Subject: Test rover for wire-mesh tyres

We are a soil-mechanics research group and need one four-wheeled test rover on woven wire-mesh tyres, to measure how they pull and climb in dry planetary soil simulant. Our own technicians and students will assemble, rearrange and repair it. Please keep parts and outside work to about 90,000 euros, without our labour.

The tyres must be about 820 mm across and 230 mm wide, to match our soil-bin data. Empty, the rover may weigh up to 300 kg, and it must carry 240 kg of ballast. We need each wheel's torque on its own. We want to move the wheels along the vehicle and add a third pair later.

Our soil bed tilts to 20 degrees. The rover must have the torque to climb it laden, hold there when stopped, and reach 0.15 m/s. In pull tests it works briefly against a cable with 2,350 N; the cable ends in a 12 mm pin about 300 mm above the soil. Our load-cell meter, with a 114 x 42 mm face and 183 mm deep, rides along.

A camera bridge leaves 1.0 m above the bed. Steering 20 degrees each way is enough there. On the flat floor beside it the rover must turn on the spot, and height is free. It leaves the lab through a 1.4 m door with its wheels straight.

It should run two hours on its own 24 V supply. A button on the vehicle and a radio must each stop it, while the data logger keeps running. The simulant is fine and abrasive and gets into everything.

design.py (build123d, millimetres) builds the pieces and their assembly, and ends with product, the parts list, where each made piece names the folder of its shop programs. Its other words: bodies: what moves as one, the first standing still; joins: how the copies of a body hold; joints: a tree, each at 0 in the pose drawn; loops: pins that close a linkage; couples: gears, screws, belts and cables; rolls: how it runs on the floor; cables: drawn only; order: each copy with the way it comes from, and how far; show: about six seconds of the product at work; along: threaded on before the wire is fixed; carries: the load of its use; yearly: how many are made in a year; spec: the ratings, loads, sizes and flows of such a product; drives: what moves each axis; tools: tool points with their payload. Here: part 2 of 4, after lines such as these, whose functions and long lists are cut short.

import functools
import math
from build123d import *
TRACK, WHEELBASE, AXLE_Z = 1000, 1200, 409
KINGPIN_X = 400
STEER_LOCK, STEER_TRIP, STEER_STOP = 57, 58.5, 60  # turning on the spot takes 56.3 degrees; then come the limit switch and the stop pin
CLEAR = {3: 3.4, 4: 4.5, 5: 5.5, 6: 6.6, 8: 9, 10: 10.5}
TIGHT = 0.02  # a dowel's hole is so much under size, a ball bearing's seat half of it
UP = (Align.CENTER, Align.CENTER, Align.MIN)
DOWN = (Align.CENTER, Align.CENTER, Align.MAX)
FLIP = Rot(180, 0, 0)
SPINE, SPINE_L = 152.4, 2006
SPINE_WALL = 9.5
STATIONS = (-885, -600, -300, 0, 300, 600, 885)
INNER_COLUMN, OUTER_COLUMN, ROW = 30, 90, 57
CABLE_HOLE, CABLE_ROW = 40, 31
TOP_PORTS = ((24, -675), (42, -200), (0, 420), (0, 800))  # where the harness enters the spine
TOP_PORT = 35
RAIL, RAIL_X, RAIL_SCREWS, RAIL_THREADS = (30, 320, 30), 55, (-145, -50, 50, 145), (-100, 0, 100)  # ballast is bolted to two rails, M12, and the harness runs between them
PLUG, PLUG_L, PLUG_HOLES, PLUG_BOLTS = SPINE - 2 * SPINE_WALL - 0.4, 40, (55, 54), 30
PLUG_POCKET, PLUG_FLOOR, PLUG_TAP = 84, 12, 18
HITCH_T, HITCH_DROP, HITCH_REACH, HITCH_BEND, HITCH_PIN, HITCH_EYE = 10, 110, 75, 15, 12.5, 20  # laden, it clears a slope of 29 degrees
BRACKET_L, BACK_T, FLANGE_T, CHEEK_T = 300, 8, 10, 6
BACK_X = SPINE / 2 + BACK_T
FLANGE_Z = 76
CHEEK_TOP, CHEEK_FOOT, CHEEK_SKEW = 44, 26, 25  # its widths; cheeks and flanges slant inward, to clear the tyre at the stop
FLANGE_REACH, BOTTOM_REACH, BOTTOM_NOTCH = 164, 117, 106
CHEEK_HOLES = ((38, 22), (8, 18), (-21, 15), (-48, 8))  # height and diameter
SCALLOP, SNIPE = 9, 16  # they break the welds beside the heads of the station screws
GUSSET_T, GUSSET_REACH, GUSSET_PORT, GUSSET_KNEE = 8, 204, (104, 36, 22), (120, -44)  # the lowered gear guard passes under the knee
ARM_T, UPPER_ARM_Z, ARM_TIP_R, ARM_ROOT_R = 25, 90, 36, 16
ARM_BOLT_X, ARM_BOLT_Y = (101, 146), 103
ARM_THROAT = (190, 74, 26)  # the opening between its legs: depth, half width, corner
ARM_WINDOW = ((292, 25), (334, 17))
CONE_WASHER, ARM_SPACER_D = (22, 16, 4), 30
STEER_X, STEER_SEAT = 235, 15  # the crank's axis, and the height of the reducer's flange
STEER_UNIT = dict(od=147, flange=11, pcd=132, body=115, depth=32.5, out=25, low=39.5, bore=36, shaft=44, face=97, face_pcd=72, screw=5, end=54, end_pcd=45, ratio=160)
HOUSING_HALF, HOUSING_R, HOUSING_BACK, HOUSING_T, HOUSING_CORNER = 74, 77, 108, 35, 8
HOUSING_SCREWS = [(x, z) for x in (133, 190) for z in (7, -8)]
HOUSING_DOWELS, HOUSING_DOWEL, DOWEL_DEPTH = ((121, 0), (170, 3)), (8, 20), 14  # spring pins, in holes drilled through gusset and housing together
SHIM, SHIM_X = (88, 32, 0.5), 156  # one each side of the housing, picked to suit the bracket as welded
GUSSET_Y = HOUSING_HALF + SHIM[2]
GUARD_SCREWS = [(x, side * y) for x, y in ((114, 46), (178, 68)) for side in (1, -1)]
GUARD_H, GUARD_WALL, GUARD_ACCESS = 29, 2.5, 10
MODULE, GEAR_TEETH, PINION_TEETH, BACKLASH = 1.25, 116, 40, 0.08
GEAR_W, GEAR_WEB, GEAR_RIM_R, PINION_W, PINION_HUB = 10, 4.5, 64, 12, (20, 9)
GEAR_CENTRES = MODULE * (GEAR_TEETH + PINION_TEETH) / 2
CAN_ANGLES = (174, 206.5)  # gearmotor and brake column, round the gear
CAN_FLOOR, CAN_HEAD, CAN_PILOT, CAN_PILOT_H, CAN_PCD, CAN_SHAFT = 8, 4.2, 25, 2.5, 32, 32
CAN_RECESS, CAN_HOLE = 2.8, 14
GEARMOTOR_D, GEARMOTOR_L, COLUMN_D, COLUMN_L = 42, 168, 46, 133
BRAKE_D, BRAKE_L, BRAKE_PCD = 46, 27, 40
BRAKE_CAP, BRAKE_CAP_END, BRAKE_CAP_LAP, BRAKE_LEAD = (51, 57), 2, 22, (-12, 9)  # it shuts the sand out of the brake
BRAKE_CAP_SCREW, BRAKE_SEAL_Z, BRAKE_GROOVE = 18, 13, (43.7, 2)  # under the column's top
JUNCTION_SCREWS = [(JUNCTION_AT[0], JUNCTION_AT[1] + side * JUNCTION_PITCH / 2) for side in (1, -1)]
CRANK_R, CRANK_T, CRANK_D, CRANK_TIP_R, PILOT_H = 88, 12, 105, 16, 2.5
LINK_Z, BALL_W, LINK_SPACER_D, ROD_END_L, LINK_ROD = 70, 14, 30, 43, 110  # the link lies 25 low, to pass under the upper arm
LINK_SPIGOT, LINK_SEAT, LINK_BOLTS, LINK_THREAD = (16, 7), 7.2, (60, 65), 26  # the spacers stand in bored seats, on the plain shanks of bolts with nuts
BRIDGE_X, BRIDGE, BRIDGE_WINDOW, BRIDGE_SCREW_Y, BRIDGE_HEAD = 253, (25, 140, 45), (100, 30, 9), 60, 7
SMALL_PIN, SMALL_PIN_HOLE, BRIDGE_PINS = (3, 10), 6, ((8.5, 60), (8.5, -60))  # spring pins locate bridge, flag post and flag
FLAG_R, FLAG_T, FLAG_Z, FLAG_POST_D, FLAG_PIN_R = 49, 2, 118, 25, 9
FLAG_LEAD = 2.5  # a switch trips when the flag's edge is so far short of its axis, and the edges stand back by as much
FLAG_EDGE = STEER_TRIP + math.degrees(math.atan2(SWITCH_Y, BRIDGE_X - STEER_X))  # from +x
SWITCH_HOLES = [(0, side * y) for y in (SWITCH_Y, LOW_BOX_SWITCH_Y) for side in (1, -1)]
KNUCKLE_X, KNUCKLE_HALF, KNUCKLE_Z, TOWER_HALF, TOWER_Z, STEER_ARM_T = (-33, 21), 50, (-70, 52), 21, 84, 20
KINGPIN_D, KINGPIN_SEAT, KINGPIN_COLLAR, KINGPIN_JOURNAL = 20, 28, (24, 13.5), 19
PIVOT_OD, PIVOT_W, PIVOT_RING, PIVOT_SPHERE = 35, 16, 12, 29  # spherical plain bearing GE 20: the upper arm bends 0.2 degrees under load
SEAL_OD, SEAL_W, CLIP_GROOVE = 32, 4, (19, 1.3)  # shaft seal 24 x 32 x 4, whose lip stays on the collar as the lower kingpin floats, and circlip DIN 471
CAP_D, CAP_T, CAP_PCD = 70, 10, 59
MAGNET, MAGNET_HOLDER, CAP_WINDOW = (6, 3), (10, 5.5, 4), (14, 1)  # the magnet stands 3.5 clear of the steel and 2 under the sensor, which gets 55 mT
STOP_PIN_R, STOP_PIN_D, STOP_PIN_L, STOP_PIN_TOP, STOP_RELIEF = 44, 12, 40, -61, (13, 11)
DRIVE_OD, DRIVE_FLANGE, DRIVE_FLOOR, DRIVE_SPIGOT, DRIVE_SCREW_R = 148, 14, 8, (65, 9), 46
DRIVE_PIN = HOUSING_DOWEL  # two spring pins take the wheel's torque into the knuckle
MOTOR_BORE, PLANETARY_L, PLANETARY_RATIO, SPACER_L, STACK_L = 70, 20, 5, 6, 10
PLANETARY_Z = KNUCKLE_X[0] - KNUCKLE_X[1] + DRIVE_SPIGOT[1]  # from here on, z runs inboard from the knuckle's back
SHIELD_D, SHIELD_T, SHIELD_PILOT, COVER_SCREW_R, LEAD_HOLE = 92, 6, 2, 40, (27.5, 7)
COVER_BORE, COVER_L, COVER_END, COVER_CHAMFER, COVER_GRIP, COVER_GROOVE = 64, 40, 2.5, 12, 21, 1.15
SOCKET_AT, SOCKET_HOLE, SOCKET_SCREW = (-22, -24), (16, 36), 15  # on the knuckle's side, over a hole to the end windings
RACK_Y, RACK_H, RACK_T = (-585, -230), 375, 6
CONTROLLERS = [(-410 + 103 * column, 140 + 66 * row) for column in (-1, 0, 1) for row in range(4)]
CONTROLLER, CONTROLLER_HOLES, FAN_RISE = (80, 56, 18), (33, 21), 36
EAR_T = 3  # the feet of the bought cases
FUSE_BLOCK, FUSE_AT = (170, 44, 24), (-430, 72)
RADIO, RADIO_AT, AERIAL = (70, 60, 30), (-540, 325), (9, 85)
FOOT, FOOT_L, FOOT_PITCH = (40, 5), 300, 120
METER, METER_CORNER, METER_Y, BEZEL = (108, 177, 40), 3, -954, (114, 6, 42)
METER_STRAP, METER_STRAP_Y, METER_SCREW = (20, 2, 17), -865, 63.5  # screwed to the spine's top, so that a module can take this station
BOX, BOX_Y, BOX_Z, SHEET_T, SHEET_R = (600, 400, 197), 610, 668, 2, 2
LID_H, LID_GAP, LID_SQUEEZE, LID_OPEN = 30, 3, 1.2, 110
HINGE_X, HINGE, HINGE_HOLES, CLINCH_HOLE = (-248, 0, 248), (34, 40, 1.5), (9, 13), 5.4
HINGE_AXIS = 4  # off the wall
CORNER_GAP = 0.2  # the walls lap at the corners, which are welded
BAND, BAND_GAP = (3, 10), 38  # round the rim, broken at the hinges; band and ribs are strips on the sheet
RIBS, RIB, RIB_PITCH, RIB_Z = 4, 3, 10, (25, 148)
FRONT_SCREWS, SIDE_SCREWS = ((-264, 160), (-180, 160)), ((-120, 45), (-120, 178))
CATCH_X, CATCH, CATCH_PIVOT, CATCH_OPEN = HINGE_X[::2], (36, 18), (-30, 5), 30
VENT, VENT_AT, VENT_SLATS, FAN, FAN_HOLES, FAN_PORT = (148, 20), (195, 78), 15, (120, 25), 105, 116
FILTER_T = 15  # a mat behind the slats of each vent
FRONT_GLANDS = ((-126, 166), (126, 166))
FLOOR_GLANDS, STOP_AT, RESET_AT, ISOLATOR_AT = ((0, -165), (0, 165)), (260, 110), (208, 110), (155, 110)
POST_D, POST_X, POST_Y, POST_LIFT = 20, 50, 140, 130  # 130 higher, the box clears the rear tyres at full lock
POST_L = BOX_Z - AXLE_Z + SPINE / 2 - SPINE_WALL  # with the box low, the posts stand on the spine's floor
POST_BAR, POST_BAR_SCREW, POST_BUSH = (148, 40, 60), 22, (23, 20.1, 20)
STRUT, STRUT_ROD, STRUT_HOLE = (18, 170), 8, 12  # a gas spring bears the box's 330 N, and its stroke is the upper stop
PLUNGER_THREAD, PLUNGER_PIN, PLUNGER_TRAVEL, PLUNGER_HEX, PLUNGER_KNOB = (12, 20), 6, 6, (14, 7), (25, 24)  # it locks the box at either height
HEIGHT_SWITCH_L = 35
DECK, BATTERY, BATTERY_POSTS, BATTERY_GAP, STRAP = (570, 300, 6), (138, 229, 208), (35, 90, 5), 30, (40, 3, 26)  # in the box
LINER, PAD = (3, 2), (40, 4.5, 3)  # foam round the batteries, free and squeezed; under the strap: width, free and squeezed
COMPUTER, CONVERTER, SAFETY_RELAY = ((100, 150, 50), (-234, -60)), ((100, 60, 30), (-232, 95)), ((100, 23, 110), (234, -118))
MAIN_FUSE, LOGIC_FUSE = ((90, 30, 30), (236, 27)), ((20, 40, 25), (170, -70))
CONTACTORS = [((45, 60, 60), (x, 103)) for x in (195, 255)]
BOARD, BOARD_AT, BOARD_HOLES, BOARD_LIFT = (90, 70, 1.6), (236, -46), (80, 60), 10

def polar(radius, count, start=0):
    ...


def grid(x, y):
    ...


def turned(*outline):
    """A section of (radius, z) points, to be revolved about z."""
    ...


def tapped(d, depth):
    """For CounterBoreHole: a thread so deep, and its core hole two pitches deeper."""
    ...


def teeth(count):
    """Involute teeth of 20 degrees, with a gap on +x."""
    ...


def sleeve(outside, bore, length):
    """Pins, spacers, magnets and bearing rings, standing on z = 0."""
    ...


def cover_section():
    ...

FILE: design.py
def make_motor_cover():
    with BuildPart() as cover:
        revolve(turned(*cover_section()), Axis.Z)
        with Locations((0, 0, COVER_L)):
            with PolarLocations(COVER_SCREW_R, 4, 45):
                CounterBoreHole(CLEAR[4] / 2, 4, COVER_L - COVER_GRIP)
    return cover.part


# ---- Knuckle and kingpins
def knuckle_outline():
    """In y and z."""
    (low, top), half, tip = KNUCKLE_Z, KNUCKLE_HALF, CRANK_R + CRANK_TIP_R
    with BuildSketch() as outline:
        Polygon((-half, low), (half, low), (half, top - 2 * STEER_ARM_T), (half + STEER_ARM_T, top - STEER_ARM_T), (tip, top - STEER_ARM_T), (tip, top),
                (TOWER_HALF, top), (TOWER_HALF, TOWER_Z), (-TOWER_HALF, TOWER_Z), (-TOWER_HALF, top), (-half, top), align=None)
        fillet([v for v in outline.vertices() if low < v.Y < TOWER_Z and v.X < tip], 11)
    return outline.sketch


def stop_relief():
    """Under the knuckle, for the stop pin: the slot's round ends meet the pin at the stops."""
    half = STEER_STOP - math.degrees((STOP_RELIEF[0] - STOP_PIN_D) / 2 / STOP_PIN_R)
    with BuildSketch() as relief:
        with BuildLine():
            path = CenterArc((0, 0), STOP_PIN_R, 180 - half, 2 * half)
        SlotArc(path, STOP_RELIEF[0])
    return relief.sketch


PLANETARY_SCREW_X = KNUCKLE_X[0] - PLANETARY_Z - PLANETARY_L / 2
SOCKET_SEAT = Plane.XZ.offset(KNUCKLE_HALF).location * Pos(*SOCKET_AT)


def make_knuckle():
    back, front = KNUCKLE_X
    with BuildPart() as knuckle:
        extrude(Plane.YZ.offset(back) * knuckle_outline(), front - back, dir=(1, 0, 0))
        with Locations((-TOWER_HALF, 0, KNUCKLE_Z[1])):
            Box(20, 2 * KNUCKLE_HALF, 50, align=(Align.MAX, Align.CENTER, Align.MIN), mode=Mode.SUBTRACT)  # room for the link
        with Locations(Plane.YZ.offset(front).location):
            CounterSinkHole(MOTOR_BORE / 2, MOTOR_BORE / 2 + 0.5, counter_sink_angle=90)
            with PolarLocations(DRIVE_SCREW_R, 8, 22.5):
                CounterBoreHole(*tapped(6, 14))
            with PolarLocations(DRIVE_SCREW_R, 2, -45):
                Hole(DRIVE_PIN[0] / 2, DOWEL_DEPTH)
        with Locations(Plane.ZY.offset(-back).location):
            CounterSinkHole(MOTOR_BORE / 2, MOTOR_BORE / 2 + 0.5, 2, 90)
            with PolarLocations(COVER_SCREW_R, 4):
                CounterBoreHole(*tapped(4, 10))
        with Locations(Pos(0, 0, TOWER_Z), Pos(0, 0, KNUCKLE_Z[0]) * FLIP):
            CounterSinkHole(KINGPIN_D / 2, KINGPIN_D / 2 + 0.5, TOWER_Z, 90)  # reamed through both in line
        with Locations((0, CRANK_R, KNUCKLE_Z[1])):
            CounterBoreHole(CLEAR[10] / 2, LINK_SPIGOT[0] / 2, LINK_SEAT, STEER_ARM_T)
        with Locations(Pos(PLANETARY_SCREW_X, -KNUCKLE_HALF, 0) * Rot(90, 0, 0)):
            Hole(3, KNUCKLE_HALF - MOTOR_BORE / 2 + 1)
        with Locations(SOCKET_SEAT):
            Hole(SOCKET_HOLE[0] / 2, SOCKET_HOLE[1])
            with PolarLocations(SOCKET_SCREW, 2, 90):
                CounterBoreHole(*tapped(3, 8))
        extrude(Pos(0, 0, KNUCKLE_Z[0]) * stop_relief(), STOP_RELIEF[1], dir=(0, 0, 1), mode=Mode.SUBTRACT)
    return knuckle.part


def kingpin_section():
    """z = 0 lies on the knuckle. The seat is 0.04 tight and the journal 0.02 free; the magnet holder's pocket is in the far end."""
    r, (collar, high), (groove, wide) = KINGPIN_D / 2, KINGPIN_COLLAR, CLIP_GROOVE
    journal, clip, top = r - 0.01, high + PIVOT_W, high + KINGPIN_JOURNAL
    floor = top - MAGNET_HOLDER[2] - 0.5
    return [(0, floor), (3.05, floor), (3.05, top), (r - 0.5, top), (journal, top - 0.5), (journal, clip + wide), (groove / 2, clip + wide), (groove / 2, clip), (journal, clip), (journal, high),
            (collar / 2 - 0.6, high), (collar / 2, high - 1.5), (collar / 2, 0), (r + 0.02, 0), (r + 0.02, 1.5 - KINGPIN_SEAT), (r - 0.6, -KINGPIN_SEAT), (0, -KINGPIN_SEAT)]


def make_kingpin():
    with BuildPart() as pin:
        revolve(turned(*kingpin_section()), Axis.Z)
    return pin.part


def holder_section():
    (across, high, deep), r = MAGNET_HOLDER, MAGNET[0] / 2
    return [(0, high - 2), (r + 0.05, high - 2), (r + 0.05, high), (across / 2, high), (across / 2, 0), (r + 0.02, 0), (r + 0.02, 0.4 - deep), (r - 0.4, -deep), (0, -deep)]


def make_magnet_holder():
    with BuildPart() as holder:
        revolve(turned(*holder_section()), Axis.Z)
    return holder.part


PIVOT_Z = KINGPIN_COLLAR[1] + PIVOT_W / 2  # the bearing's centre, from the knuckle
PIVOT_SEAT = ARM_T + UPPER_ARM_Z - TOWER_Z - PIVOT_Z + PIVOT_RING / 2  # its depth in the arm
CAP_SPIGOT = PIVOT_SEAT - PIVOT_RING


def cap_section():
    r, spigot, (window, skin) = CAP_D / 2, PIVOT_OD / 2 - 0.03, CAP_WINDOW
    return [(0, CAP_T), (r - 1, CAP_T), (r, CAP_T - 1), (r, 0), (spigot, 0), (spigot, 0.5 - CAP_SPIGOT), (spigot - 0.5, -CAP_SPIGOT), (15.5, -CAP_SPIGOT), (15.5, 3.5),
            (window / 2, 3.5), (window / 2, CAP_T - skin), (0, CAP_T - skin)]


def make_kingpin_cap():
    with BuildPart() as cap:
        revolve(turned(*cap_section()), Axis.Z)
        with PolarLocations(CAP_PCD / 2, 4, 45):
            Hole(CLEAR[5] / 2)
    return cap.part


# ---- Steering drive, about the crank's axis
CANS = [polar(GEAR_CENTRES, 1, angle)[0] for angle in CAN_ANGLES]
CAN_Z = STEER_SEAT - HOUSING_T + CAN_FLOOR
GEAR_Z = STEER_SEAT - STEER_UNIT["low"]
CRANK_Z = STEER_SEAT + STEER_UNIT["out"]


def housing_outline(inset=0):
    with BuildSketch() as outline:
        Rectangle(STEER_X - HOUSING_BACK - inset, 2 * (HOUSING_HALF - inset), align=(Align.MAX, Align.CENTER))
        fillet(outline.vertices().group_by(Axis.X)[0], HOUSING_CORNER - inset)
        Circle(HOUSING_R - inset)
    return outline.sketch


def make_steering_housing():
    """z = 0 is the reducer's seat."""
    with BuildPart() as housing:
        extrude(housing_outline(), HOUSING_T, dir=(0, 0, -1))
        CounterSinkHole(STEER_UNIT["body"] / 2, STEER_UNIT["body"] / 2 + 0.5, counter_sink_angle=90)
        with PolarLocations(STEER_UNIT["pcd"] / 2, 12):
            CounterBoreHole(*tapped(5, 11))
        for can, d in zip(CANS, (GEARMOTOR_D, COLUMN_D)):
            with Locations(can):
                CounterBoreHole(CAN_HOLE / 2, d / 2 + 0.25, HOUSING_T - CAN_FLOOR)
                Hole(CAN_PILOT / 2, HOUSING_T - CAN_FLOOR + CAN_RECESS)
        with Locations(*(Pos(*can, -HOUSING_T) * FLIP for can in CANS)):
            with PolarLocations(CAN_PCD / 2, 4, 45):
                CounterBoreHole(CLEAR[4] / 2, 3.75, CAN_HEAD, CAN_FLOOR + 1)
        with Locations(*(Pos(x - STEER_X, y, -HOUSING_T) * FLIP for x, y in GUARD_SCREWS)):
            CounterBoreHole(*tapped(4, 12.5))
        with Locations(*(Pos(x - STEER_X, side * HOUSING_HALF, z - STEER_SEAT) * Rot(-90 * side, 0, 0) for x, z in HOUSING_SCREWS for side in (1, -1))):
            CounterBoreHole(*tapped(6, 9.5))
        with Locations(*(Pos(x - STEER_X, side * HOUSING_HALF, z - STEER_SEAT) * Rot(-90 * side, 0, 0) for x, z in HOUSING_DOWELS for side in (1, -1))):
            Hole((HOUSING_DOWEL[0] - TIGHT) / 2, DOWEL_DEPTH)
    return housing.part


def gear_section(tip=MODULE * (GEAR_TEETH + 2) / 2):
    """z = 0 lies on the reducer's input end, which centres it."""
    pilot = STEER_UNIT["end"] / 2
    return [(18, 0), (pilot, 0), (pilot, 2), (pilot + 0.5, PILOT_H), (pilot + 4, PILOT_H), (pilot + 4, 0), (tip, 0), (tip, -GEAR_W), (GEAR_RIM_R, -GEAR_W), (GEAR_RIM_R, -GEAR_WEB), (18, -GEAR_WEB)]


def make_steering_gear():
    with BuildPart() as gear:
        extrude(teeth(GEAR_TEETH), GEAR_W, dir=(0, 0, -1))
        Cylinder(GEAR_RIM_R + 1, GEAR_W, align=DOWN, mode=Mode.SUBTRACT)
        revolve(turned(*gear_section(GEAR_RIM_R + 2)), Axis.Z)
        with PolarLocations(STEER_UNIT["end_pcd"] / 2, 6):
            Hole(CLEAR[4] / 2)
    return gear.part


PINION_TOP = GEAR_Z + (PINION_W - GEAR_W) / 2 - CAN_Z  # from the gearmotor's face
PINION_SCREW_Z = PINION_TOP - PINION_W - PINION_HUB[1] / 2


def pinion_section(tip=MODULE * (PINION_TEETH + 2) / 2):
    hub, low, neck = PINION_HUB[0] / 2, PINION_TOP - PINION_W, -CAN_PILOT_H - 0.1
    return [(4, neck), (5.25, neck), (5.25, PINION_TOP), (tip, PINION_TOP), (tip, low), (hub, low), (hub, low - PINION_HUB[1]), (4, low - PINION_HUB[1])]


def make_pinion():
    with BuildPart() as pinion:
        extrude(Pos(0, 0, PINION_TOP) * teeth(PINION_TEETH), PINION_W, dir=(0, 0, -1))
        Hole(PINION_HUB[0] / 2)
        revolve(turned(*pinion_section(PINION_HUB[0] / 2 + 1)), Axis.Z)
        with Locations(Pos(PINION_HUB[0] / 2, 0, PINION_SCREW_Z) * Rot(0, 90, 0)):
            Hole(2, PINION_HUB[0] / 2)
    return pinion.part


def column_section():
    """Two bearings 688 slide into its ends: the upper lies between a shoulder and the brake, the lower floats."""
    r, pilot, seat, floor, bore = COLUMN_D / 2, CAN_PILOT / 2 - 0.02, COLUMN_L - 5, 5.5 - CAN_PILOT_H, 8.005
    return [(7, seat), (bore, seat), (bore, COLUMN_L - 0.4), (8.4, COLUMN_L), (r - 0.6, COLUMN_L), (r, COLUMN_L - 1), (r, 0.5), (r - 0.5, 0), (pilot, 0), (pilot, 0.4 - CAN_PILOT_H),
            (pilot - 0.4, -CAN_PILOT_H), (8.4, -CAN_PILOT_H), (bore, 0.4 - CAN_PILOT_H), (bore, floor), (7, floor)]


def make_brake_column():
    with BuildPart() as column:
        revolve(turned(*column_section()), Axis.Z)
        with Locations(FLIP):
            with PolarLocations(CAN_PCD / 2, 4, 45):
                CounterBoreHole(*tapped(4, 8))
        with Locations((0, 0, COLUMN_L)):
            with PolarLocations(BRAKE_PCD / 2, 3):
                CounterBoreHole(*tapped(3, 9.5))
        (groove, wide), z = BRAKE_GROOVE, COLUMN_L - BRAKE_SEAL_Z
        revolve(turned((groove / 2, z - wide / 2), (COLUMN_D, z - wide / 2), (COLUMN_D, z + wide / 2), (groove / 2, z + wide / 2)), Axis.Z, mode=Mode.SUBTRACT)
        with Locations(*brake_cap_screws(COLUMN_D, COLUMN_L)):
            CounterBoreHole(*tapped(3, 7))
    return column.part


def brake_cap_screws(d, top):
    return [Rot(0, 0, angle) * Pos(d / 2, 0, top - BRAKE_CAP_SCREW) * Rot(0, 90, 0) for angle in (30, 210)]


def brake_cap_section():
    """z = 0 is the column's top."""
    r, bore, top = BRAKE_CAP[0] / 2, COLUMN_D / 2 + 0.05, BRAKE_CAP[1] - BRAKE_CAP_LAP
    return [(0, top), (r - 1.5, top), (r, top - 1.5), (r, -BRAKE_CAP_LAP), (bore + 0.6, -BRAKE_CAP_LAP), (bore, 1.2 - BRAKE_CAP_LAP), (bore, top - BRAKE_CAP_END), (0, top - BRAKE_CAP_END)]


def make_brake_cap():
    with BuildPart() as cap:
        revolve(turned(*brake_cap_section()), Axis.Z)
        with Locations((BRAKE_LEAD[0], 0)):
            Hole(BRAKE_LEAD[1] / 2)
        with Locations(*brake_cap_screws(BRAKE_CAP[0], 0)):
            Hole(CLEAR[3] / 2, 4)
    return cap.part


LAYSHAFT_TOP = COLUMN_L + 12
LAYSHAFT_FLATS = ((3, -CAN_SHAFT, 16 - CAN_SHAFT), (2.5, COLUMN_L + 1, LAYSHAFT_TOP))


def layshaft_section():
    """k5 in its bearings, which lie against its shoulders, and 0.02 free in the pinion."""
    upper, lower = COLUMN_L - 5, 5 - CAN_PILOT_H
    return [(0, LAYSHAFT_TOP), (2.6, LAYSHAFT_TOP), (2.99, LAYSHAFT_TOP - 0.4), (2.99, COLUMN_L + 0.5), (3.6, COLUMN_L + 0.5), (4.003, COLUMN_L), (4.003, upper), (5, upper), (5, lower), (4.003, lower),
            (4.003, -CAN_PILOT_H), (3.99, -CAN_PILOT_H), (3.99, 0.4 - CAN_SHAFT), (3.6, -CAN_SHAFT), (0, -CAN_SHAFT)]


def make_layshaft():
    with BuildPart() as shaft:
        revolve(turned(*layshaft_section()), Axis.Z)
        for x, start, end in LAYSHAFT_FLATS:
            with Locations((x - 0.02, 0, start)):
                Box(3, 10, end - start, align=(Align.MIN, Align.CENTER, Align.MIN), mode=Mode.SUBTRACT)
    return shaft.part


def make_gear_guard():
    """z = 0 lies on the housing."""
    screws = [(x - STEER_X, y) for x, y in GUARD_SCREWS]
    with BuildPart() as guard:
        extrude(housing_outline(0.3), GUARD_H, dir=(0, 0, -1))
        chamfer(guard.edges().group_by(Axis.Z)[0], 1)
        with BuildSketch():
            add(housing_outline(GUARD_WALL))
            with Locations(*screws):
                Circle(4.8, mode=Mode.SUBTRACT)
        extrude(amount=GUARD_WALL - GUARD_H, mode=Mode.SUBTRACT)
        with Locations(*screws):
            Hole(CLEAR[4] / 2)
    return guard.part


def crank_outline():
    with BuildSketch() as outline:
        Circle(CRANK_D / 2)
        with Locations((0, CRANK_R)):
            Circle(CRANK_TIP_R)
        Polygon((CRANK_TIP_R, CRANK_R), (-CRANK_TIP_R, CRANK_R), (-CRANK_TIP_R, 0), (CRANK_TIP_R, 0), align=None)
        fillet([v for v in outline.vertices() if 0 < v.Y < CRANK_D / 2 and abs(v.X) > 1], 20)
    return outline.sketch


def make_crank():
    """z = 0 lies on the reducer's output, which centres it."""
    with BuildPart() as crank:
        extrude(Pos(0, 0, -PILOT_H) * crank_outline(), CRANK_T + PILOT_H, dir=(0, 0, 1))
        Cylinder(STEER_UNIT["face"] / 2, PILOT_H, align=DOWN, mode=Mode.SUBTRACT)
        with PolarLocations(STEER_UNIT["face_pcd"] / 2, 12):
            Hole(CLEAR[5] / 2)
        Hole(3)
        with PolarLocations(FLAG_PIN_R, 2, 90):
            Hole(SMALL_PIN[0] / 2)
        with Locations((0, CRANK_R, CRANK_T)):
            CounterBoreHole(CLEAR[10] / 2, LINK_SPIGOT[0] / 2, LINK_SEAT)
    return crank.part


def cone_section(wide, narrow, high):
    return [(CLEAR[10] / 2, high), (narrow / 2, high), (wide / 2, 1), (wide / 2, 0), (CLEAR[10] / 2, 0)]


ARM_SPACER = (ARM_SPACER_D, ARM_SPACER_D - 4, UPPER_ARM_Z - FLANGE_Z)


def link_spacer_section():
    (spigot, deep), high = LINK_SPIGOT, LINK_Z - BALL_W / 2 - KNUCKLE_Z[1]
    r = spigot / 2 - 0.015
    return [(5, high), (6.5, high), (7.5, high - 2), (LINK_SPACER_D / 2, 3), (LINK_SPACER_D / 2, 0), (r, 0), (r, 0.6 - deep), (r - 0.6, -deep), (5, -deep)]


def make_link_spacer():
    with BuildPart() as spacer:
        revolve(turned(*link_spacer_section()), Axis.Z)
    return spacer.part


def make_arm_spacer():
    with BuildPart() as spacer:
        revolve(turned(*cone_section(*ARM_SPACER)), Axis.Z)
    return spacer.part


def make_cone_washer():
    with BuildPart() as washer:
        revolve(turned(*cone_section(*CONE_WASHER)), Axis.Z)
    return washer.part


FLAG_POST = (FLAG_POST_D, 7, FLAG_Z - CRANK_Z - CRANK_T)


def make_flag_post():
    with BuildPart() as post:
        add(sleeve(*FLAG_POST))
        for end, depth in ((FLIP, SMALL_PIN_HOLE), (Pos(0, 0, FLAG_POST[2]), SMALL_PIN[1] - FLAG_T)):
            with Locations(end):
                with PolarLocations(FLAG_PIN_R, 2, 90):
                    Hole(SMALL_PIN[0] / 2, depth)
    return post.part


def make_flag():
    start = FLAG_EDGE + math.degrees(math.asin(FLAG_LEAD / FLAG_R))
    with BuildPart() as flag:
        with BuildSketch():
            with BuildLine():
                edge = CenterArc((0, 0), FLAG_R, start, 360 - 2 * start)
                Polyline(edge @ 1, (-FLAG_LEAD / math.sin(math.radians(FLAG_EDGE)), 0), edge @ 0)
            make_face()
            Circle(FLAG_POST_D / 2)
            Circle(CLEAR[6] / 2, mode=Mode.SUBTRACT)
        extrude(amount=FLAG_T)
        with PolarLocations(FLAG_PIN_R, 2, 90):
            Hole(SMALL_PIN[0] / 2)
    return flag.part


def bridge_outline():
    """In y and z."""
    with BuildSketch() as outline:
        Rectangle(*BRIDGE[1:], align=(Align.CENTER, Align.MIN))
        fillet(outline.vertices().group_by(Axis.Y)[-1], 3)
        RectangleRounded(BRIDGE_WINDOW[0], 2 * BRIDGE_WINDOW[1], BRIDGE_WINDOW[2], mode=Mode.SUBTRACT)
    return outline.sketch


def make_bridge():
    with BuildPart() as bridge:
        extrude(Plane.YZ * bridge_outline(), BRIDGE[0] / 2, both=True)
        with Locations((0, BRIDGE_SCREW_Y, BRIDGE[2]), (0, -BRIDGE_SCREW_Y, BRIDGE[2])):
            CounterBoreHole(CLEAR[6] / 2, 5.5, BRIDGE_HEAD)
        with Locations(*SWITCH_HOLES):
            Hole(4)
        with Locations(*BRIDGE_PINS):
            Cylinder(SMALL_PIN[0] / 2, SMALL_PIN_HOLE, align=UP, mode=Mode.SUBTRACT)
    return bridge.part


# ---- Arms and bracket, in the module's coordinates
def arm_bolts(upper):
    return [(x, side * ARM_BOLT_Y) for x in ARM_BOLT_X[:1 + upper] for side in (1, -1)]


def arm_outline(upper):
    depth, half, corner = ARM_THROAT
    root, edge = ARM_BOLT_X[0] - ARM_ROOT_R, ARM_BOLT_Y + ARM_ROOT_R
    knee = ARM_BOLT_X[upper] + ARM_ROOT_R / 2
    slant = math.atan2(edge, KINGPIN_X - knee) - math.asin(ARM_TIP_R / math.hypot(edge, KINGPIN_X - knee))
    touch = (KINGPIN_X + ARM_TIP_R * math.sin(slant), ARM_TIP_R * math.cos(slant))
    with BuildSketch() as outline:
        with BuildLine():
            Polyline((depth, 0), (depth, half - (not upper) * corner), (root, half + (not upper) * 14), (root, edge), (knee, edge), touch)
            RadiusArc(touch, (KINGPIN_X + ARM_TIP_R, 0), ARM_TIP_R)
            mirror(about=Plane.XZ)
        make_face()
        fillet([v for v in outline.vertices() if v.X < knee + 1], ARM_ROOT_R - 2)
        fillet([v for v in outline.vertices() if abs(v.X - depth) < 0.01 and abs(v.Y) > 1], corner / 2 if upper else corner)
        for x, r in ARM_WINDOW[:1 + upper]:
            with Locations((x, 0)):
                Circle(r - 4, mode=Mode.SUBTRACT)
    return outline.sketch


def arm(upper):
    """z = 0 is the face toward the knuckle."""
    with BuildPart() as plate:
        extrude(arm_outline(upper), ARM_T, dir=(0, 0, 1))
        with Locations(*arm_bolts(upper)):
            Hole(CLEAR[10] / 2)
        with Locations((KINGPIN_X, 0, ARM_T)):
            CounterSinkHole(PIVOT_OD / 2, PIVOT_OD / 2 + 0.5, PIVOT_SEAT, 90)
            Hole(SEAL_OD / 2)
            with PolarLocations(CAP_PCD / 2, 4, 45):
                CounterBoreHole(*tapped(5, 14))
        if upper:
            with Locations((STEER_X, 0)):
                Hole(FLAG_POST_D / 2 + 2)
            with Locations((BRIDGE_X, BRIDGE_SCREW_Y, ARM_T), (BRIDGE_X, -BRIDGE_SCREW_Y, ARM_T)):
                CounterBoreHole(*tapped(6, 14))
            with Locations(*((BRIDGE_X + x, y, ARM_T) for x, y in BRIDGE_PINS)):
                Hole(SMALL_PIN[0] / 2, SMALL_PIN_HOLE)
        else:
            with Locations((KINGPIN_X - STOP_PIN_R, 0)):
                Hole((STOP_PIN_D - TIGHT) / 2)
            with Locations(*GUARD_SCREWS[2:]):
                Hole(GUARD_ACCESS / 2)
    return plate.part


def make_upper_arm():
    return arm(True)


def make_lower_arm():
    return arm(False)


STATION_SCREWS = [(side * OUTER_COLUMN, z) for side in (1, -1) for z in (-ROW, 0, ROW)]
STATION_DOWELS = [(side * INNER_COLUMN, 0) for side in (1, -1)]
WEB_Z = FLANGE_Z - FLANGE_T


def make_bracket_back():
    """In y and z of the module."""
    with BuildPart() as back:
        with BuildSketch():
            Rectangle(BRACKET_L, 2 * FLANGE_Z)
            with Locations((0, CABLE_ROW), (0, -CABLE_ROW)):
                Circle(CABLE_HOLE / 2, mode=Mode.SUBTRACT)
        extrude(amount=BACK_T)
        with Locations(*STATION_SCREWS):
            Hole(CLEAR[6] / 2)
        with Locations(*STATION_DOWELS):
            Hole(3.1)
    return back.part


def flange_edge(x):
    """The flanges' half length, x from the spine's centre."""
    return BRACKET_L / 2 - (x - BACK_X) * math.tan(math.radians(CHEEK_SKEW))


def flange(upper, *inner, threads=()):
    """inner: the corners of its half from the slanting edge to the notch."""
    half = [(BACK_X, flange_edge(BACK_X)), (inner[0][0], flange_edge(inner[0][0])), *inner]
    with BuildPart() as plate:
        with BuildSketch() as outline:
            Polygon(*((x, -y) for x, y in half), *reversed(half), align=None)
            fillet([v for v in outline.vertices() if v.X == inner[-1][0]], 5)
            with Locations(*arm_bolts(upper)):
                Circle(CLEAR[10] / 2, mode=Mode.SUBTRACT)
            with Locations((BACK_X - SCALLOP / 3, OUTER_COLUMN + 1), (BACK_X - SCALLOP / 3, -OUTER_COLUMN - 1)):
                Circle(SCALLOP, mode=Mode.SUBTRACT)
        extrude(amount=FLANGE_T)
        for spot in threads:
            with Locations(spot):
                Hole(2)
    return plate.part


def make_top_flange():
    return flange(True, (FLANGE_REACH, GUSSET_Y + GUSSET_T + 4), (FLANGE_REACH - 8, GUSSET_Y), (HOUSING_BACK + 6, GUSSET_Y), threads=JUNCTION_SCREWS)


def make_bottom_flange():
    """Its notch lets the gear guard down."""
    return flange(False, (BOTTOM_REACH, GUSSET_Y + GUSSET_T + 4), (BOTTOM_NOTCH, GUSSET_Y + GUSSET_T + 4))


def make_cheek():
    """From its root on the back, and in z of the module."""
    with BuildPart() as cheek:
        with BuildSketch():
            Polygon((0, -WEB_Z), (CHEEK_FOOT, -WEB_Z), (CHEEK_TOP, WEB_Z), (0, WEB_Z), align=None)
            for z, d in CHEEK_HOLES:
                with Locations(((CHEEK_TOP + CHEEK_FOOT + (CHEEK_TOP - CHEEK_FOOT) * z / WEB_Z) / 4, z)):
                    Circle(d / 2, mode=Mode.SUBTRACT)
        extrude(amount=CHEEK_T)
    return cheek.part


def make_gusset():
    """In x and z of the module."""
    top, shelf = FLANGE_REACH - 8, STEER_SEAT + 2
    with BuildPart() as gusset:
        with BuildSketch() as outline:
            Polygon((BACK_X, -WEB_Z), (BOTTOM_NOTCH, -WEB_Z), GUSSET_KNEE, (top, GUSSET_KNEE[1]), (GUSSET_REACH, STEER_SEAT - HOUSING_T - 2), (GUSSET_REACH, shelf), (top, shelf),
                    (top, WEB_Z), (BACK_X, WEB_Z), align=None)
            fillet([v for v in outline.vertices() if abs(v.Y) < WEB_Z], 8)
            with Locations(GUSSET_PORT[:2]):
                Circle(GUSSET_PORT[2] / 2, mode=Mode.SUBTRACT)
            with Locations((BACK_X, 0)):
                Circle(SCALLOP, mode=Mode.SUBTRACT)
            with Locations((BACK_X, WEB_Z), (BACK_X, -WEB_Z)):
                RectangleRounded(SNIPE, 2 * SNIPE, 5, mode=Mode.SUBTRACT)
        extrude(amount=GUSSET_T)
        with Locations(*HOUSING_SCREWS):
            Hole(CLEAR[6] / 2)
        with Locations(*HOUSING_DOWELS):
            Hole(HOUSING_DOWEL[0] / 2)
    return gusset.part


def make_housing_shim():
    with BuildPart() as shim:
        with BuildSketch():
            with Locations((SHIM_X, STEER_SEAT - SHIM[1] / 2)):
                RectangleRounded(*SHIM[:2], 2)
            for spots, d in ((HOUSING_SCREWS, CLEAR[6]), (HOUSING_DOWELS, CLEAR[8])):
                with Locations(*spots):
                    Circle(d / 2, mode=Mode.SUBTRACT)
        extrude(amount=SHIM[2])
    return shim.part


# ---- Spine, about its centre
PLUG_SCREW_Y = STATIONS[-1] + OUTER_COLUMN
POSTS = [(x, BOX_Y + y) for x, y in grid(POST_X, POST_Y)]
RACK_MIDDLE = sum(RACK_Y) / 2
FOOT_SCREWS = [RACK_MIDDLE + k * FOOT_PITCH for k in (-1, 0, 1)]
FOOT_X = RACK_T / 2 + 25

def side_holes():
    """In y and z, alike in both sides: tapped M6, for dowels, for the plugs' screws, for cables."""
    pattern = [(y + dy, z) for y in STATIONS for dy in (-OUTER_COLUMN, -INNER_COLUMN, INNER_COLUMN, OUTER_COLUMN) for z in (-ROW, 0, ROW)]
    dowels = [(y + dy, z) for y in STATIONS for dy, z in STATION_DOWELS]
    plain = grid(PLUG_SCREW_Y, ROW)
    return [p for p in pattern if p not in dowels + plain], dowels, plain, [(y, z) for y in STATIONS for z in (CABLE_ROW, -CABLE_ROW)]


def top_threads():
    rows = [(side * x, y) for x, row in ((FOOT_X, FOOT_SCREWS), (RAIL_X, RAIL_SCREWS)) for side in (1, -1) for y in row]
    return rows + [(x, BOX_Y + y) for x, y in grid(POST_BAR_SCREW, POST_Y)]


def make_spine():
    with BuildPart() as spine:
        with BuildSketch(Plane.XZ):
            Rectangle(SPINE, SPINE)
            Rectangle(SPINE - 2 * SPINE_WALL, SPINE - 2 * SPINE_WALL, mode=Mode.SUBTRACT)
        extrude(amount=SPINE_L / 2, both=True)
        with BuildSketch(Plane.YZ):
            for spots, d in zip(side_holes(), (6, 6 - TIGHT, CLEAR[6], CABLE_HOLE)):
                with Locations(*spots):
                    Circle(d / 2)
        extrude(amount=SPINE, both=True, mode=Mode.SUBTRACT)
        with BuildSketch():
            meter = [(side * METER_SCREW, METER_STRAP_Y) for side in (1, -1)]
            for spots, d in ((top_threads(), 6), (POSTS, POST_D + 1), (TOP_PORTS, TOP_PORT), ([(0, BOX_Y)], STRUT_HOLE), (meter, 4)):
                with Locations(*spots):
                    Circle(d / 2)
        extrude(amount=SPINE, mode=Mode.SUBTRACT)
        with Locations((0, BOX_Y)):
            Hole(3)
    return spine.part


def make_ballast_rail():
    with BuildPart() as rail:
        Box(*RAIL, align=UP)
        with Locations(*((0, y, RAIL[2]) for y in RAIL_SCREWS)):
            CounterSinkHole(CLEAR[6] / 2, 6.8, counter_sink_angle=90)
        with Locations(*((0, y) for y in RAIL_THREADS)):
            Hole(6)
    return rail.part


PLUG_THREADS = [(side * PLUG_HOLES[0], z) for side in (1, -1) for z in (-PLUG_HOLES[1], 0, PLUG_HOLES[1])]
PLUG_SCREW_DEPTH = SPINE_L / 2 - PLUG_SCREW_Y


def make_end_plug():
    """Its face on z = 0; its sides are milled to suit the tube as it comes."""
    with BuildPart() as plug:
        with BuildSketch():
            RectangleRounded(PLUG, PLUG, 2)
        extrude(amount=-PLUG_L)
        with BuildSketch(Plane.XY.offset(-PLUG_FLOOR)):
            RectangleRounded(PLUG_POCKET, PLUG_POCKET, 10)
        extrude(amount=-PLUG_L, mode=Mode.SUBTRACT)
        with Locations(*PLUG_THREADS):
            CounterBoreHole(*tapped(6, PLUG_TAP))
        with Locations((0, PLUG_BOLTS), (0, -PLUG_BOLTS)):
            Hole(4)
        with Locations(*(Pos(x, y, -PLUG_SCREW_DEPTH) * Rot(0, math.copysign(90, x), 0) for x, y in grid(PLUG / 2, ROW))):
            CounterBoreHole(*tapped(6, 12.5))
    return plug.part


def make_hitch():
    """It lies on the rear plug at z = 0 and hangs toward -y; its foot takes the pull cable's 12 mm pin. The front plug takes it too."""
    outer = HITCH_BEND + HITCH_T
    with BuildPart() as hitch:
        with BuildSketch(Plane.YZ) as side:
            Polygon((PLUG / 2, 0), (PLUG / 2, HITCH_T), (HITCH_T - HITCH_DROP, HITCH_T), (HITCH_T - HITCH_DROP, HITCH_REACH), (-HITCH_DROP, HITCH_REACH), (-HITCH_DROP, 0), align=None)
            fillet(side.vertices().sort_by_distance((-HITCH_DROP, 0))[0], outer)
            fillet(side.vertices().sort_by_distance((HITCH_T - HITCH_DROP, HITCH_T))[0], HITCH_BEND)
        extrude(amount=PLUG / 2, both=True)
        with Locations(*PLUG_THREADS):
            Cylinder(CLEAR[6] / 2, HITCH_T, align=UP, mode=Mode.SUBTRACT)
        with Locations(Pos(0, -HITCH_DROP, HITCH_REACH - HITCH_EYE) * Rot(90, 0, 0)):
            Hole(HITCH_PIN / 2, HITCH_T)
    return hitch.part


# ---- Meter: origin under its face, on the spine
def make_meter_case():
    with BuildPart() as case:
        Box(*METER, align=(Align.CENTER, Align.MIN, Align.MIN))
        fillet(case.edges().filter_by(Axis.Y).group_by(Axis.Z)[-1], METER_CORNER)
    return case.part


def make_meter_bezel():
    with BuildPart() as bezel:
        Box(*BEZEL, align=(Align.CENTER, Align.MAX, Align.MIN))
        with Locations((0, -BEZEL[1], BEZEL[2] / 2)):
            Box(BEZEL[0] - 6, 4, BEZEL[2] - 6, mode=Mode.SUBTRACT)
    return bezel.part


def make_meter_face():
    with BuildPart() as face:
        with Locations((0, 2 - BEZEL[1], BEZEL[2] / 2)):
            Box(BEZEL[0] - 6, 1.5, BEZEL[2] - 6, align=(Align.CENTER, Align.MAX, Align.CENTER))
        with Locations((-18, 0.5 - BEZEL[1], 29)):
            Box(62, 1.2, 13, mode=Mode.SUBTRACT)  # the display's window
        with Locations(*(Pos(x, 0.5 - BEZEL[1], 13) * Rot(90, 0, 0) for x in (-40, -26, -12, 2))):
            Cylinder(2.5, 1.6)
    return face.part


def folded_strap(size, x, top, screws):
    """Its feet lie on z = 0; x and top are the half width and the height inside it."""
    wide, t, foot = size
    with BuildPart() as strap:
        with BuildSketch(Plane.XZ) as side:
            half = [(0, top + t), (x + t, top + t), (x + t, t), (x + foot, t), (x + foot, 0), (x, 0), (x, top), (0, top)]
            Polygon(*reversed(half), align=None)
            for corner, radius in ((1, 2 * t), (2, t), (5, 2 * t), (6, t)):
                fillet(side.vertices().sort_by_distance(half[corner])[0], radius)
            mirror(about=Plane.YZ)
        extrude(amount=wide / 2, both=True)
        with Locations(*screws):
            Hole(CLEAR[4] / 2)
    return strap.part


def make_meter_strap():
    return folded_strap(METER_STRAP, METER[0] / 2 + 0.5, METER[2], [(METER_SCREW, 0), (-METER_SCREW, 0)])


# ---- Controller rack: its plate is drawn in y along the spine and the height above it
FOOT_BOLT_Z = 25


def ears(size, at, reach=7):
    """The two screws of a boxed unit, beyond its ends."""
    return [(at[0] + side * (size[0] / 2 + reach), at[1]) for side in (1, -1)]


def controller_screws(at):
    return [(at[0] + side * CONTROLLER_HOLES[0], at[1] + side * CONTROLLER_HOLES[1]) for side in (1, -1)]


def rack_threads():
    return [p for at in CONTROLLERS for p in controller_screws(at)] + ears(FUSE_BLOCK, FUSE_AT) + [(RADIO_AT[0], RADIO_AT[1] + side * (RADIO[1] / 2 + 7)) for side in (1, -1)]


def make_rack_plate():
    with BuildPart() as plate:
        with BuildSketch() as outline:
            with Locations((RACK_MIDDLE, 0)):
                Rectangle(RACK_Y[1] - RACK_Y[0], RACK_H, align=(Align.CENTER, Align.MIN))
            fillet(outline.vertices().group_by(Axis.Y)[-1], 6)
            with Locations(*((y, FOOT_BOLT_Z) for y in FOOT_SCREWS)):
                Circle(CLEAR[6] / 2, mode=Mode.SUBTRACT)
        extrude(amount=RACK_T)
        with Locations(*rack_threads()):
            Hole(2)
    return plate.part


def make_rack_foot():
    """An angle along y, its corner on the origin."""
    leg, wall = FOOT
    with BuildPart() as foot:
        with BuildSketch(Plane.XZ):
            Polygon((0, 0), (leg, 0), (leg, wall), (wall, wall), (wall, leg), (0, leg), align=None)
        extrude(amount=FOOT_L / 2, both=True)
        with Locations(*((FOOT_X - RACK_T / 2, y - RACK_MIDDLE, wall) for y in FOOT_SCREWS)):
            Hole(CLEAR[6] / 2, wall)
        with Locations(*(Pos(wall, y - RACK_MIDDLE, FOOT_BOLT_Z) * Rot(0, 90, 0) for y in FOOT_SCREWS)):
            Hole(CLEAR[6] / 2, wall)
    return foot.part


def make_controller():
    """A base with screw terminals at both ends: motor at -x, supply at +x."""
    long, wide, high = CONTROLLER
    with BuildPart() as case:
        Box(long, wide, EAR_T, align=UP)
        Box(46, 46, high, align=UP)
        with Locations((-32, 6), (32, -6)):
            Box(16, 34, 13, align=UP)
        with Locations(*((side * 32, k * 11 - side * 6, 13) for side in (1, -1) for k in (-1, 0, 1))):
            Cylinder(3.5, 2.5, align=UP)
        with Locations(*controller_screws((0, 0))):
            Hole(CLEAR[4] / 2)
    return case.part


def make_controller_sink():
    with BuildPart() as sink:
        with Locations((0, 0, CONTROLLER[2])):
            Box(40, 40, FAN_RISE - CONTROLLER[2], align=UP)
        with Locations((0, 0, CONTROLLER[2] + 3)):
            with GridLocations(6.4, 0, 5, 1):
                Box(4, 40, FAN_RISE, align=UP, mode=Mode.SUBTRACT)
    return sink.part


def axial_fan(size, thick, holes=0):
    """Frame, hub and blades in one, standing on z = 0."""
    with BuildPart() as fan:
        with BuildSketch():
            RectangleRounded(size, size, size / 12)
            Circle(0.475 * size, mode=Mode.SUBTRACT)
            Circle(0.22 * size)
            with Locations(*grid((holes or 0.8 * size) / 2, (holes or 0.8 * size) / 2)):
                Circle(2.2 if holes else 1.6, mode=Mode.SUBTRACT)
        extrude(amount=thick)
        with Locations(*(Rot(0, 0, 360 * k / 7) * Pos(0.345 * size, 0, thick / 2) * Rot(32, 0, 0) for k in range(7))):
            Box(0.28 * size, 0.22 * size, 0.025 * size)
    return fan.part


def boxed_unit(size, terminals=2, turn=0):
    """A bought case on a foot plate with two screw holes, and a row of terminals on top."""
    long, wide, high = size
    with BuildPart() as unit:
        Box(long, wide, high, align=UP)
        fillet(unit.edges().filter_by(Axis.Z), 3)
        reach = wide if turn else long
        with BuildSketch():
            SlotCenterToCenter(reach + 14, 12, rotation=turn)
            with PolarLocations(reach / 2 + 7, 2, turn):
                Circle(CLEAR[4] / 2, mode=Mode.SUBTRACT)
        extrude(amount=EAR_T)
        if terminals:
            with Locations((0, 0, high)):
                with GridLocations(long / terminals, 0, terminals, 1):
                    Box(7, wide / 2, 5, align=UP)
    return unit.part


def make_aerial():
    """It stands on an elbow from the radio's end; origin on that end."""
    with BuildPart() as aerial:
        with Locations(Rot(90, 0, 0)):
            Cylinder(4, 17, align=UP)
        with Locations((0, -17, -10)):
            Cylinder(AERIAL[0] / 2, AERIAL[1], align=UP)
        chamfer(aerial.edges().group_by(Axis.Z)[-1], 2)
    return aerial.part


# ---- Electronics box
POST_PIN = POST_L - (BOX_Z - AXLE_Z - SPINE / 2 - POST_BAR[2] / 2)  # the upper cross hole, from the post's foot
LID_Z = BOX[2] + LID_GAP
HINGE_Z = BOX[2] + LID_GAP / 2
HINGE_SCREWS = [(x + dx, HINGE_Z + dz) for x in HINGE_X for dx, dz in grid(*HINGE_HOLES)]
CATCH_SCREWS = [(x + side * (CATCH[0] / 2 - 5), HINGE_Z + z) for x in CATCH_X for z in (CATCH_PIVOT[0], HINGE_HOLES[1]) for side in (1, -1)]
VENT_SCREWS = [(VENT_AT[0] + x, VENT_AT[1] + z) for x, z in grid(FAN_HOLES / 2, FAN_HOLES / 2)]
DECK_Z = SHEET_T + DECK[2]


def make_post():
    with BuildPart() as post:
        Cylinder(POST_D / 2, POST_L, align=UP)
        with Locations((0, 0, POST_L)):
            CounterBoreHole(*tapped(8, 20))
        with Locations(*(Pos(0, 0, z) * Rot(90, 0, 0) for z in (POST_PIN, POST_PIN - POST_LIFT))):
            Hole(3.1)
    return post.part


def make_post_bar():
    """A thread in front of each post takes the plunger or a height switch."""
    with BuildPart() as bar:
        Box(*POST_BAR, align=UP)
        with Locations((POST_X, 0), (-POST_X, 0)):
            Hole(POST_BUSH[0] / 2)
        with Locations((POST_BAR_SCREW, 0), (-POST_BAR_SCREW, 0)):
            Hole(CLEAR[6] / 2)
        with Locations(*(Pos(side * POST_X, -POST_BAR[1] / 2, POST_BAR[2] / 2) * Rot(90, 0, 0) for side in (1, -1))):
            Hole(PLUNGER_THREAD[0] / 2, POST_BAR[1] / 2)
    return bar.part


def make_post_bush():
    outside, bore, length = POST_BUSH
    with BuildPart() as bush:
        add(sleeve(outside + 0.06, bore, length))
        chamfer(bush.edges().filter_by(GeomType.CIRCLE), 0.5)
    return bush.part


def make_strut_tube():
    """Its shoulder lies under the box at z = 0."""
    (across, long), rod = STRUT, STRUT_ROD / 2 + 0.03
    r = across / 2
    with BuildPart() as tube:
        revolve(turned((0, 17), (4, 17), (4, 0), (r, 0), (r, 1.5 - long), (r - 1.5, -long), (rod, -long), (rod, 15 - long), (r - 1, 15 - long), (r - 1, -8), (0, -8)), Axis.Z)
    return tube.part


def make_strut_rod():
    r, piston, under = STRUT_ROD / 2, STRUT[0] / 2 - 1.03, 15 - STRUT[1] + POST_LIFT
    with BuildPart() as rod:
        revolve(turned((0, under + 10), (piston, under + 10), (piston, under), (r, under), (r, -POST_L), (3, -POST_L), (3, -POST_L - 9), (0, -POST_L - 9)), Axis.Z)
    return rod.part


def make_plunger_body():
    with BuildPart() as body:
        Cylinder(PLUNGER_THREAD[0] / 2, PLUNGER_THREAD[1], align=DOWN)
        chamfer(body.edges().group_by(Axis.Z)[0], 0.9)
        with BuildSketch():
            RegularPolygon(PLUNGER_HEX[0] / 2, 6, major_radius=False)
        extrude(amount=PLUNGER_HEX[1])
        Hole(PLUNGER_PIN / 2 + 0.03)
    return body.part


def make_plunger_pin():
    pin, tip, low, r, high = PLUNGER_PIN / 2, -PLUNGER_THREAD[1] - PLUNGER_TRAVEL, PLUNGER_HEX[1] + 0.3, PLUNGER_KNOB[0] / 2, PLUNGER_KNOB[1]
    with BuildPart() as plunger:
        with BuildSketch(Plane.XZ):
            with BuildLine():
                neck = Spline((0.62 * r, low), (0.94 * r, low + 0.55 * high), tangents=((-0.1, 1), (1, 0.9)))
                rim = ThreePointArc(neck @ 1, (r, low + 0.65 * high), (0.93 * r, low + 0.76 * high))
                crown = Spline(rim @ 1, (0, low + high), tangents=((-0.6, 0.5), (-1, 0)))
                Polyline(crown @ 1, (0, tip), (pin - 0.5, tip), (pin, tip + 0.5), (pin, low), neck @ 0)
            make_face()
        revolve(axis=Axis.Z)
    return plunger.part


def make_height_switch():
    """Its sensing face on z = 0."""
    r = PLUNGER_THREAD[0] / 2
    with BuildPart() as switch:
        revolve(turned((0, 0), (r, 0), (r, HEIGHT_SWITCH_L), (2.5, HEIGHT_SWITCH_L), (2, HEIGHT_SWITCH_L + 6), (0, HEIGHT_SWITCH_L + 6)), Axis.Z)
    return switch.part


def box_holes():
    """(x or y, y or z, diameter) in the floor, the front wall, the rear wall and the right wall."""
    floor = [(x, y, CLEAR[8]) for x, y in (*grid(POST_X, POST_Y), (0, 0))] + [(x, y, 20.5) for x, y in FLOOR_GLANDS]
    vent = [(*VENT_AT, FAN_PORT)] + [(x, z, CLEAR[4]) for x, z in VENT_SCREWS]
    front = vent + [(x, z, 12.5) for x, z in FRONT_GLANDS] + [(x, z, CLINCH_HOLE) for x, z in (*HINGE_SCREWS, *FRONT_SCREWS) if z < HINGE_Z]
    rear = [(-x, z, d) for x, z, d in vent] + [(*at, 22.3) for at in (STOP_AT, RESET_AT, ISOLATOR_AT)] + [(x, z, CLINCH_HOLE) for x, z in CATCH_SCREWS if z < HINGE_Z]
    return floor, front, rear, [(y, z, CLINCH_HOLE) for y, z in SIDE_SCREWS]


def lid_holes():
    """The lid is folded like the box, and turned over about y."""
    top = LID_Z + LID_H
    return [], *([(x, top - z, CLINCH_HOLE) for x, z in spots if z > HINGE_Z] for spots in (HINGE_SCREWS, CATCH_SCREWS)), []


def folded_pan(high, holes):
    """A floor with four walls folded up."""
    outer = SHEET_R + SHEET_T
    with BuildPart() as pan:
        for plane, across, along in ((Plane.XZ, BOX[0], BOX[1]), (Plane.YZ, BOX[1], BOX[0])):
            with BuildSketch(plane):
                RectangleRounded(across, 2 * high, outer, align=(Align.CENTER, Align.MIN))
                with Locations((0, SHEET_T)):
                    RectangleRounded(across - 2 * SHEET_T, 2 * high, SHEET_R, align=(Align.CENTER, Align.MIN), mode=Mode.SUBTRACT)
                Rectangle(across, high, align=(Align.CENTER, Align.MIN), mode=Mode.INTERSECT)
            extrude(amount=along / 2 - outer, both=True)
        with BuildSketch(Plane.XY.offset(outer)):
            with GridLocations(0, BOX[1] - SHEET_T, 1, 2):
                Rectangle(BOX[0], SHEET_T)
            with GridLocations(BOX[0] - SHEET_T, 0, 2, 1):
                Rectangle(SHEET_T, BOX[1] - 2 * (SHEET_T + CORNER_GAP))
        extrude(amount=high - outer)
        for plane, spots in zip((Plane.XY, Plane.XZ.offset(BOX[1] / 2), Plane.XZ.offset(-BOX[1] / 2), Plane.YZ.offset(BOX[0] / 2)), holes):
            for u, v, d in spots:
                with Locations(plane.location * Pos(u, v)):
                    Cylinder(d / 2, 3 * SHEET_T, mode=Mode.SUBTRACT)
    return pan.part


def make_box():
    return folded_pan(BOX[2], box_holes())


def make_lid():
    return folded_pan(LID_H, lid_holes())


STRIPS = {"Side band": (*BAND, BOX[1] + 2 * BAND[0]), "Middle band": (*BAND, HINGE_X[2] - BAND_GAP), "Corner band": (*BAND, (BOX[0] - BAND_GAP) / 2 - HINGE_X[2]),
          "Wall rib": (RIB / 2, RIB, RIB_Z[1] - RIB_Z[0])}


def wall_strip(piece):
    """It lies on the wall at z = 0, along x."""
    thick, wide, long = STRIPS[piece]
    with BuildPart() as strip:
        Box(long, wide, thick, align=UP)
    return strip.part


def make_lid_seal():
    """A foam profile between the rims of box and lid, as free; its lip is cut away at hinges and latches."""
    with BuildPart() as seal:
        with BuildSketch():
            RectangleRounded(BOX[0] + 6, BOX[1] + 6, 5)
            for spots, y, wide in ((HINGE_X, -1, HINGE[0]), (CATCH_X, 1, CATCH[0])):
                with Locations(*((x, y * (BOX[1] / 2 + 3)) for x in spots)):
                    Rectangle(wide + 2, 6, mode=Mode.SUBTRACT)
        extrude(amount=LID_GAP + LID_SQUEEZE)
        with BuildSketch(Plane.XY.offset(-4)):
            Rectangle(BOX[0] - 2 * SHEET_T, BOX[1] - 2 * SHEET_T)
        extrude(amount=LID_GAP + 8)
        Box(BOX[0] - 2 * SHEET_T - 4, BOX[1] - 2 * SHEET_T - 4, 40, mode=Mode.SUBTRACT)
    return seal.part


def hinge_leaf(side, knuckles):
    """It lies on z = 0 toward side * y, with the pin along x."""
    wide, long, thick = HINGE
    with BuildPart() as leaf:
        with BuildSketch():
            RectangleRounded(wide, long, 3)
            with Locations((0, side * (HINGE_AXIS - long / 2))):
                Rectangle(wide, long, mode=Mode.SUBTRACT)
            with Locations(*((x, side * HINGE_AXIS / 2) for x in knuckles)):
                Rectangle(11, HINGE_AXIS)
            with Locations(*grid(*HINGE_HOLES)):
                Circle(CLEAR[4] / 2, mode=Mode.SUBTRACT)
        extrude(amount=thick)
        with Locations(*(Pos(x, 0, HINGE_AXIS) * Rot(0, 90, 0) for x in knuckles)):
            Cylinder(3.5, 11)
    return leaf.part


def make_hinge_leaf():
    with BuildPart() as leaf:
        add(hinge_leaf(-1, (-11.5, 11.5)))
        with Locations(Pos(0, 0, HINGE_AXIS) * Rot(0, 90, 0)):
            Cylinder(1.5, 14)
    return leaf.part


def make_hinge_flap():
    """Its lug meets the leaf when the lid is open."""
    with BuildPart() as flap:
        add(hinge_leaf(1, (0,)))
        with Locations((0, 0, HINGE_AXIS)):
            Box(9, 3, (HINGE_AXIS - HINGE[2]) / math.sin(math.radians(LID_OPEN - 90)), align=(Align.CENTER, Align.MIN, Align.MIN))
        with Locations(Pos(0, 0, HINGE_AXIS) * Rot(0, 90, 0)):
            Cylinder(1.52, 14, mode=Mode.SUBTRACT)
    return flap.part


def latch_plate(y):
    with BuildSketch() as plate:
        with Locations((0, y)):
            RectangleRounded(*CATCH, 3)
        with Locations((CATCH[0] / 2 - 5, y), (5 - CATCH[0] / 2, y)):
            Circle(CLEAR[4] / 2, mode=Mode.SUBTRACT)
    return plate.sketch


def make_latch_base():
    """The latch lies on z = 0, with y = 0 at the lid's seam."""
    y, z = CATCH_PIVOT
    with BuildPart() as base:
        extrude(latch_plate(y), HINGE[2], dir=(0, 0, 1))
        with Locations((7.2, y), (-7.2, y)):
            Box(2, 7, z + 3, align=UP)
        with Locations(Pos(0, y, z) * Rot(0, 90, 0)):
            Cylinder(1.25, 14)
    return base.part


def make_latch_hook():
    """The ramp on its nose draws the lid down; its heel meets the base when it is open."""
    (y, z), nose = CATCH_PIVOT, HINGE_HOLES[1] + CATCH[1] / 2
    heel = y - (z - HINGE[2]) / math.sin(math.radians(CATCH_OPEN))
    with BuildPart() as hook:
        with BuildSketch(Plane.YZ):
            Polygon((heel, z), (y, z), (y + 5, z + 1), (nose, z + 1), (nose, z - 1), (nose + 2, 2), (nose + 3, 2), (nose + 3, z + 3), (heel, z + 3), align=None)
            with Locations((y, z)):
                Circle(2.8)
                Circle(1.28, mode=Mode.SUBTRACT)
        extrude(amount=6, both=True)
    return hook.part


def make_latch_keeper():
    with BuildPart() as keeper:
        extrude(latch_plate(HINGE_HOLES[1]), HINGE[2], dir=(0, 0, 1))
        with Locations((0, HINGE_HOLES[1] + CATCH[1] / 2)):
            Box(12, 6, CATCH_PIVOT[1] + 1, align=(Align.CENTER, Align.MAX, Align.MIN))
    return keeper.part


def make_vent():
    """Louvres, lying on the wall at z = 0; the slats shed toward -y."""
    size, deep = VENT
    inside = size - 8
    with BuildPart() as vent:
        with BuildSketch():
            RectangleRounded(size, size, 5)
            RectangleRounded(inside, inside, 2, mode=Mode.SUBTRACT)
        extrude(amount=deep)
        with BuildSketch(Plane.YZ):
            with Locations((0, deep)):
                with GridLocations(inside / VENT_SLATS, 0, VENT_SLATS, 1):
                    Polygon((-4, 0), (-1, 0), (4.5, -5.5), (1.5, -5.5), align=None)
        extrude(amount=size / 2 - 2, both=True)
        with Locations(*grid((size + FAN_HOLES) / 4 - 4.5, (size + FAN_HOLES) / 4 - 4.5)):
            Box((size - FAN_HOLES) / 2 + 3, (size - FAN_HOLES) / 2 + 3, 13, align=UP)
        with Locations(*grid(FAN_HOLES / 2, FAN_HOLES / 2)):
            Cylinder(1.55, 13, align=UP, mode=Mode.SUBTRACT)
    return vent.part


def make_filter_mat():
    inside, between = VENT[0] - 8, FAN_HOLES - 12
    with BuildPart() as mat:
        with BuildSketch():
            Rectangle(inside, between)
            Rectangle(between, inside)
        extrude(amount=FILTER_T)
    return mat.part


BATTERY_X, BATTERY_EDGE = (BATTERY[0] + BATTERY_GAP) / 2, BATTERY[0] + BATTERY_GAP / 2
WINDOW = (BATTERY[0] + 2 * LINER[1], BATTERY[1] + 2 * LINER[1])
STRAP_TOP = BATTERY[2] - DECK[2] + PAD[2]
STRAP_SCREWS = grid(BATTERY_EDGE + STRAP[1] + STRAP[2] - 8, 11)
BOARD_SCREWS = [(BOARD_AT[0] + x, BOARD_AT[1] + y) for x, y in grid(BOARD_HOLES[0] / 2, BOARD_HOLES[1] / 2)]
UNIT_SCREWS = [(at[0], at[1] + side * (size[1] / 2 + 7)) for size, at in (COMPUTER, CONVERTER, *CONTACTORS, SAFETY_RELAY, MAIN_FUSE, LOGIC_FUSE) for side in (1, -1)]


def make_deck():
    """The plate on the box's floor; the batteries stand in its windows, and the gas spring bears on the rib between them."""
    with BuildPart() as deck:
        with BuildSketch():
            RectangleRounded(DECK[0], DECK[1], 8)
            with Locations((BATTERY_X, 0), (-BATTERY_X, 0)):
                Rectangle(*WINDOW, mode=Mode.SUBTRACT)
            with Locations(*grid(POST_X, POST_Y), (0, 0)):
                Circle(CLEAR[8] / 2, mode=Mode.SUBTRACT)
        extrude(amount=DECK[2])
        with Locations(*STRAP_SCREWS, *UNIT_SCREWS):
            Hole(2)
        with Locations(*BOARD_SCREWS):
            Hole(1.5)
    return deck.part


def make_battery():
    with BuildPart() as battery:
        Box(*BATTERY, align=UP)
        fillet(battery.edges().filter_by(Axis.Z), 4)
        with Locations(*((BATTERY_POSTS[0], side * BATTERY_POSTS[1], BATTERY[2]) for side in (1, -1))):
            Cylinder(7, BATTERY_POSTS[2], align=UP)
    return battery.part


def make_battery_strap():
    """z = 0 lies on the deck."""
    return folded_strap(STRAP, BATTERY_EDGE + STRAP[1], STRAP_TOP, STRAP_SCREWS)


def make_battery_pad():
    with BuildPart() as pad:
        Box(PAD[0], PAD[0], PAD[1], align=DOWN)
    return pad.part


def make_battery_liner():
    with BuildPart() as liner:
        with BuildSketch():
            Rectangle(*WINDOW)
            offset(amount=-LINER[0], mode=Mode.SUBTRACT)
        extrude(amount=DECK[2])
    return liner.part


def make_stop_board():
    with BuildPart() as board:
        with BuildSketch():
            Rectangle(*BOARD[:2])
            with Locations(*grid(BOARD_HOLES[0] / 2, BOARD_HOLES[1] / 2)):
                Circle(1.6, mode=Mode.SUBTRACT)
        extrude(amount=BOARD[2])
    return board.part
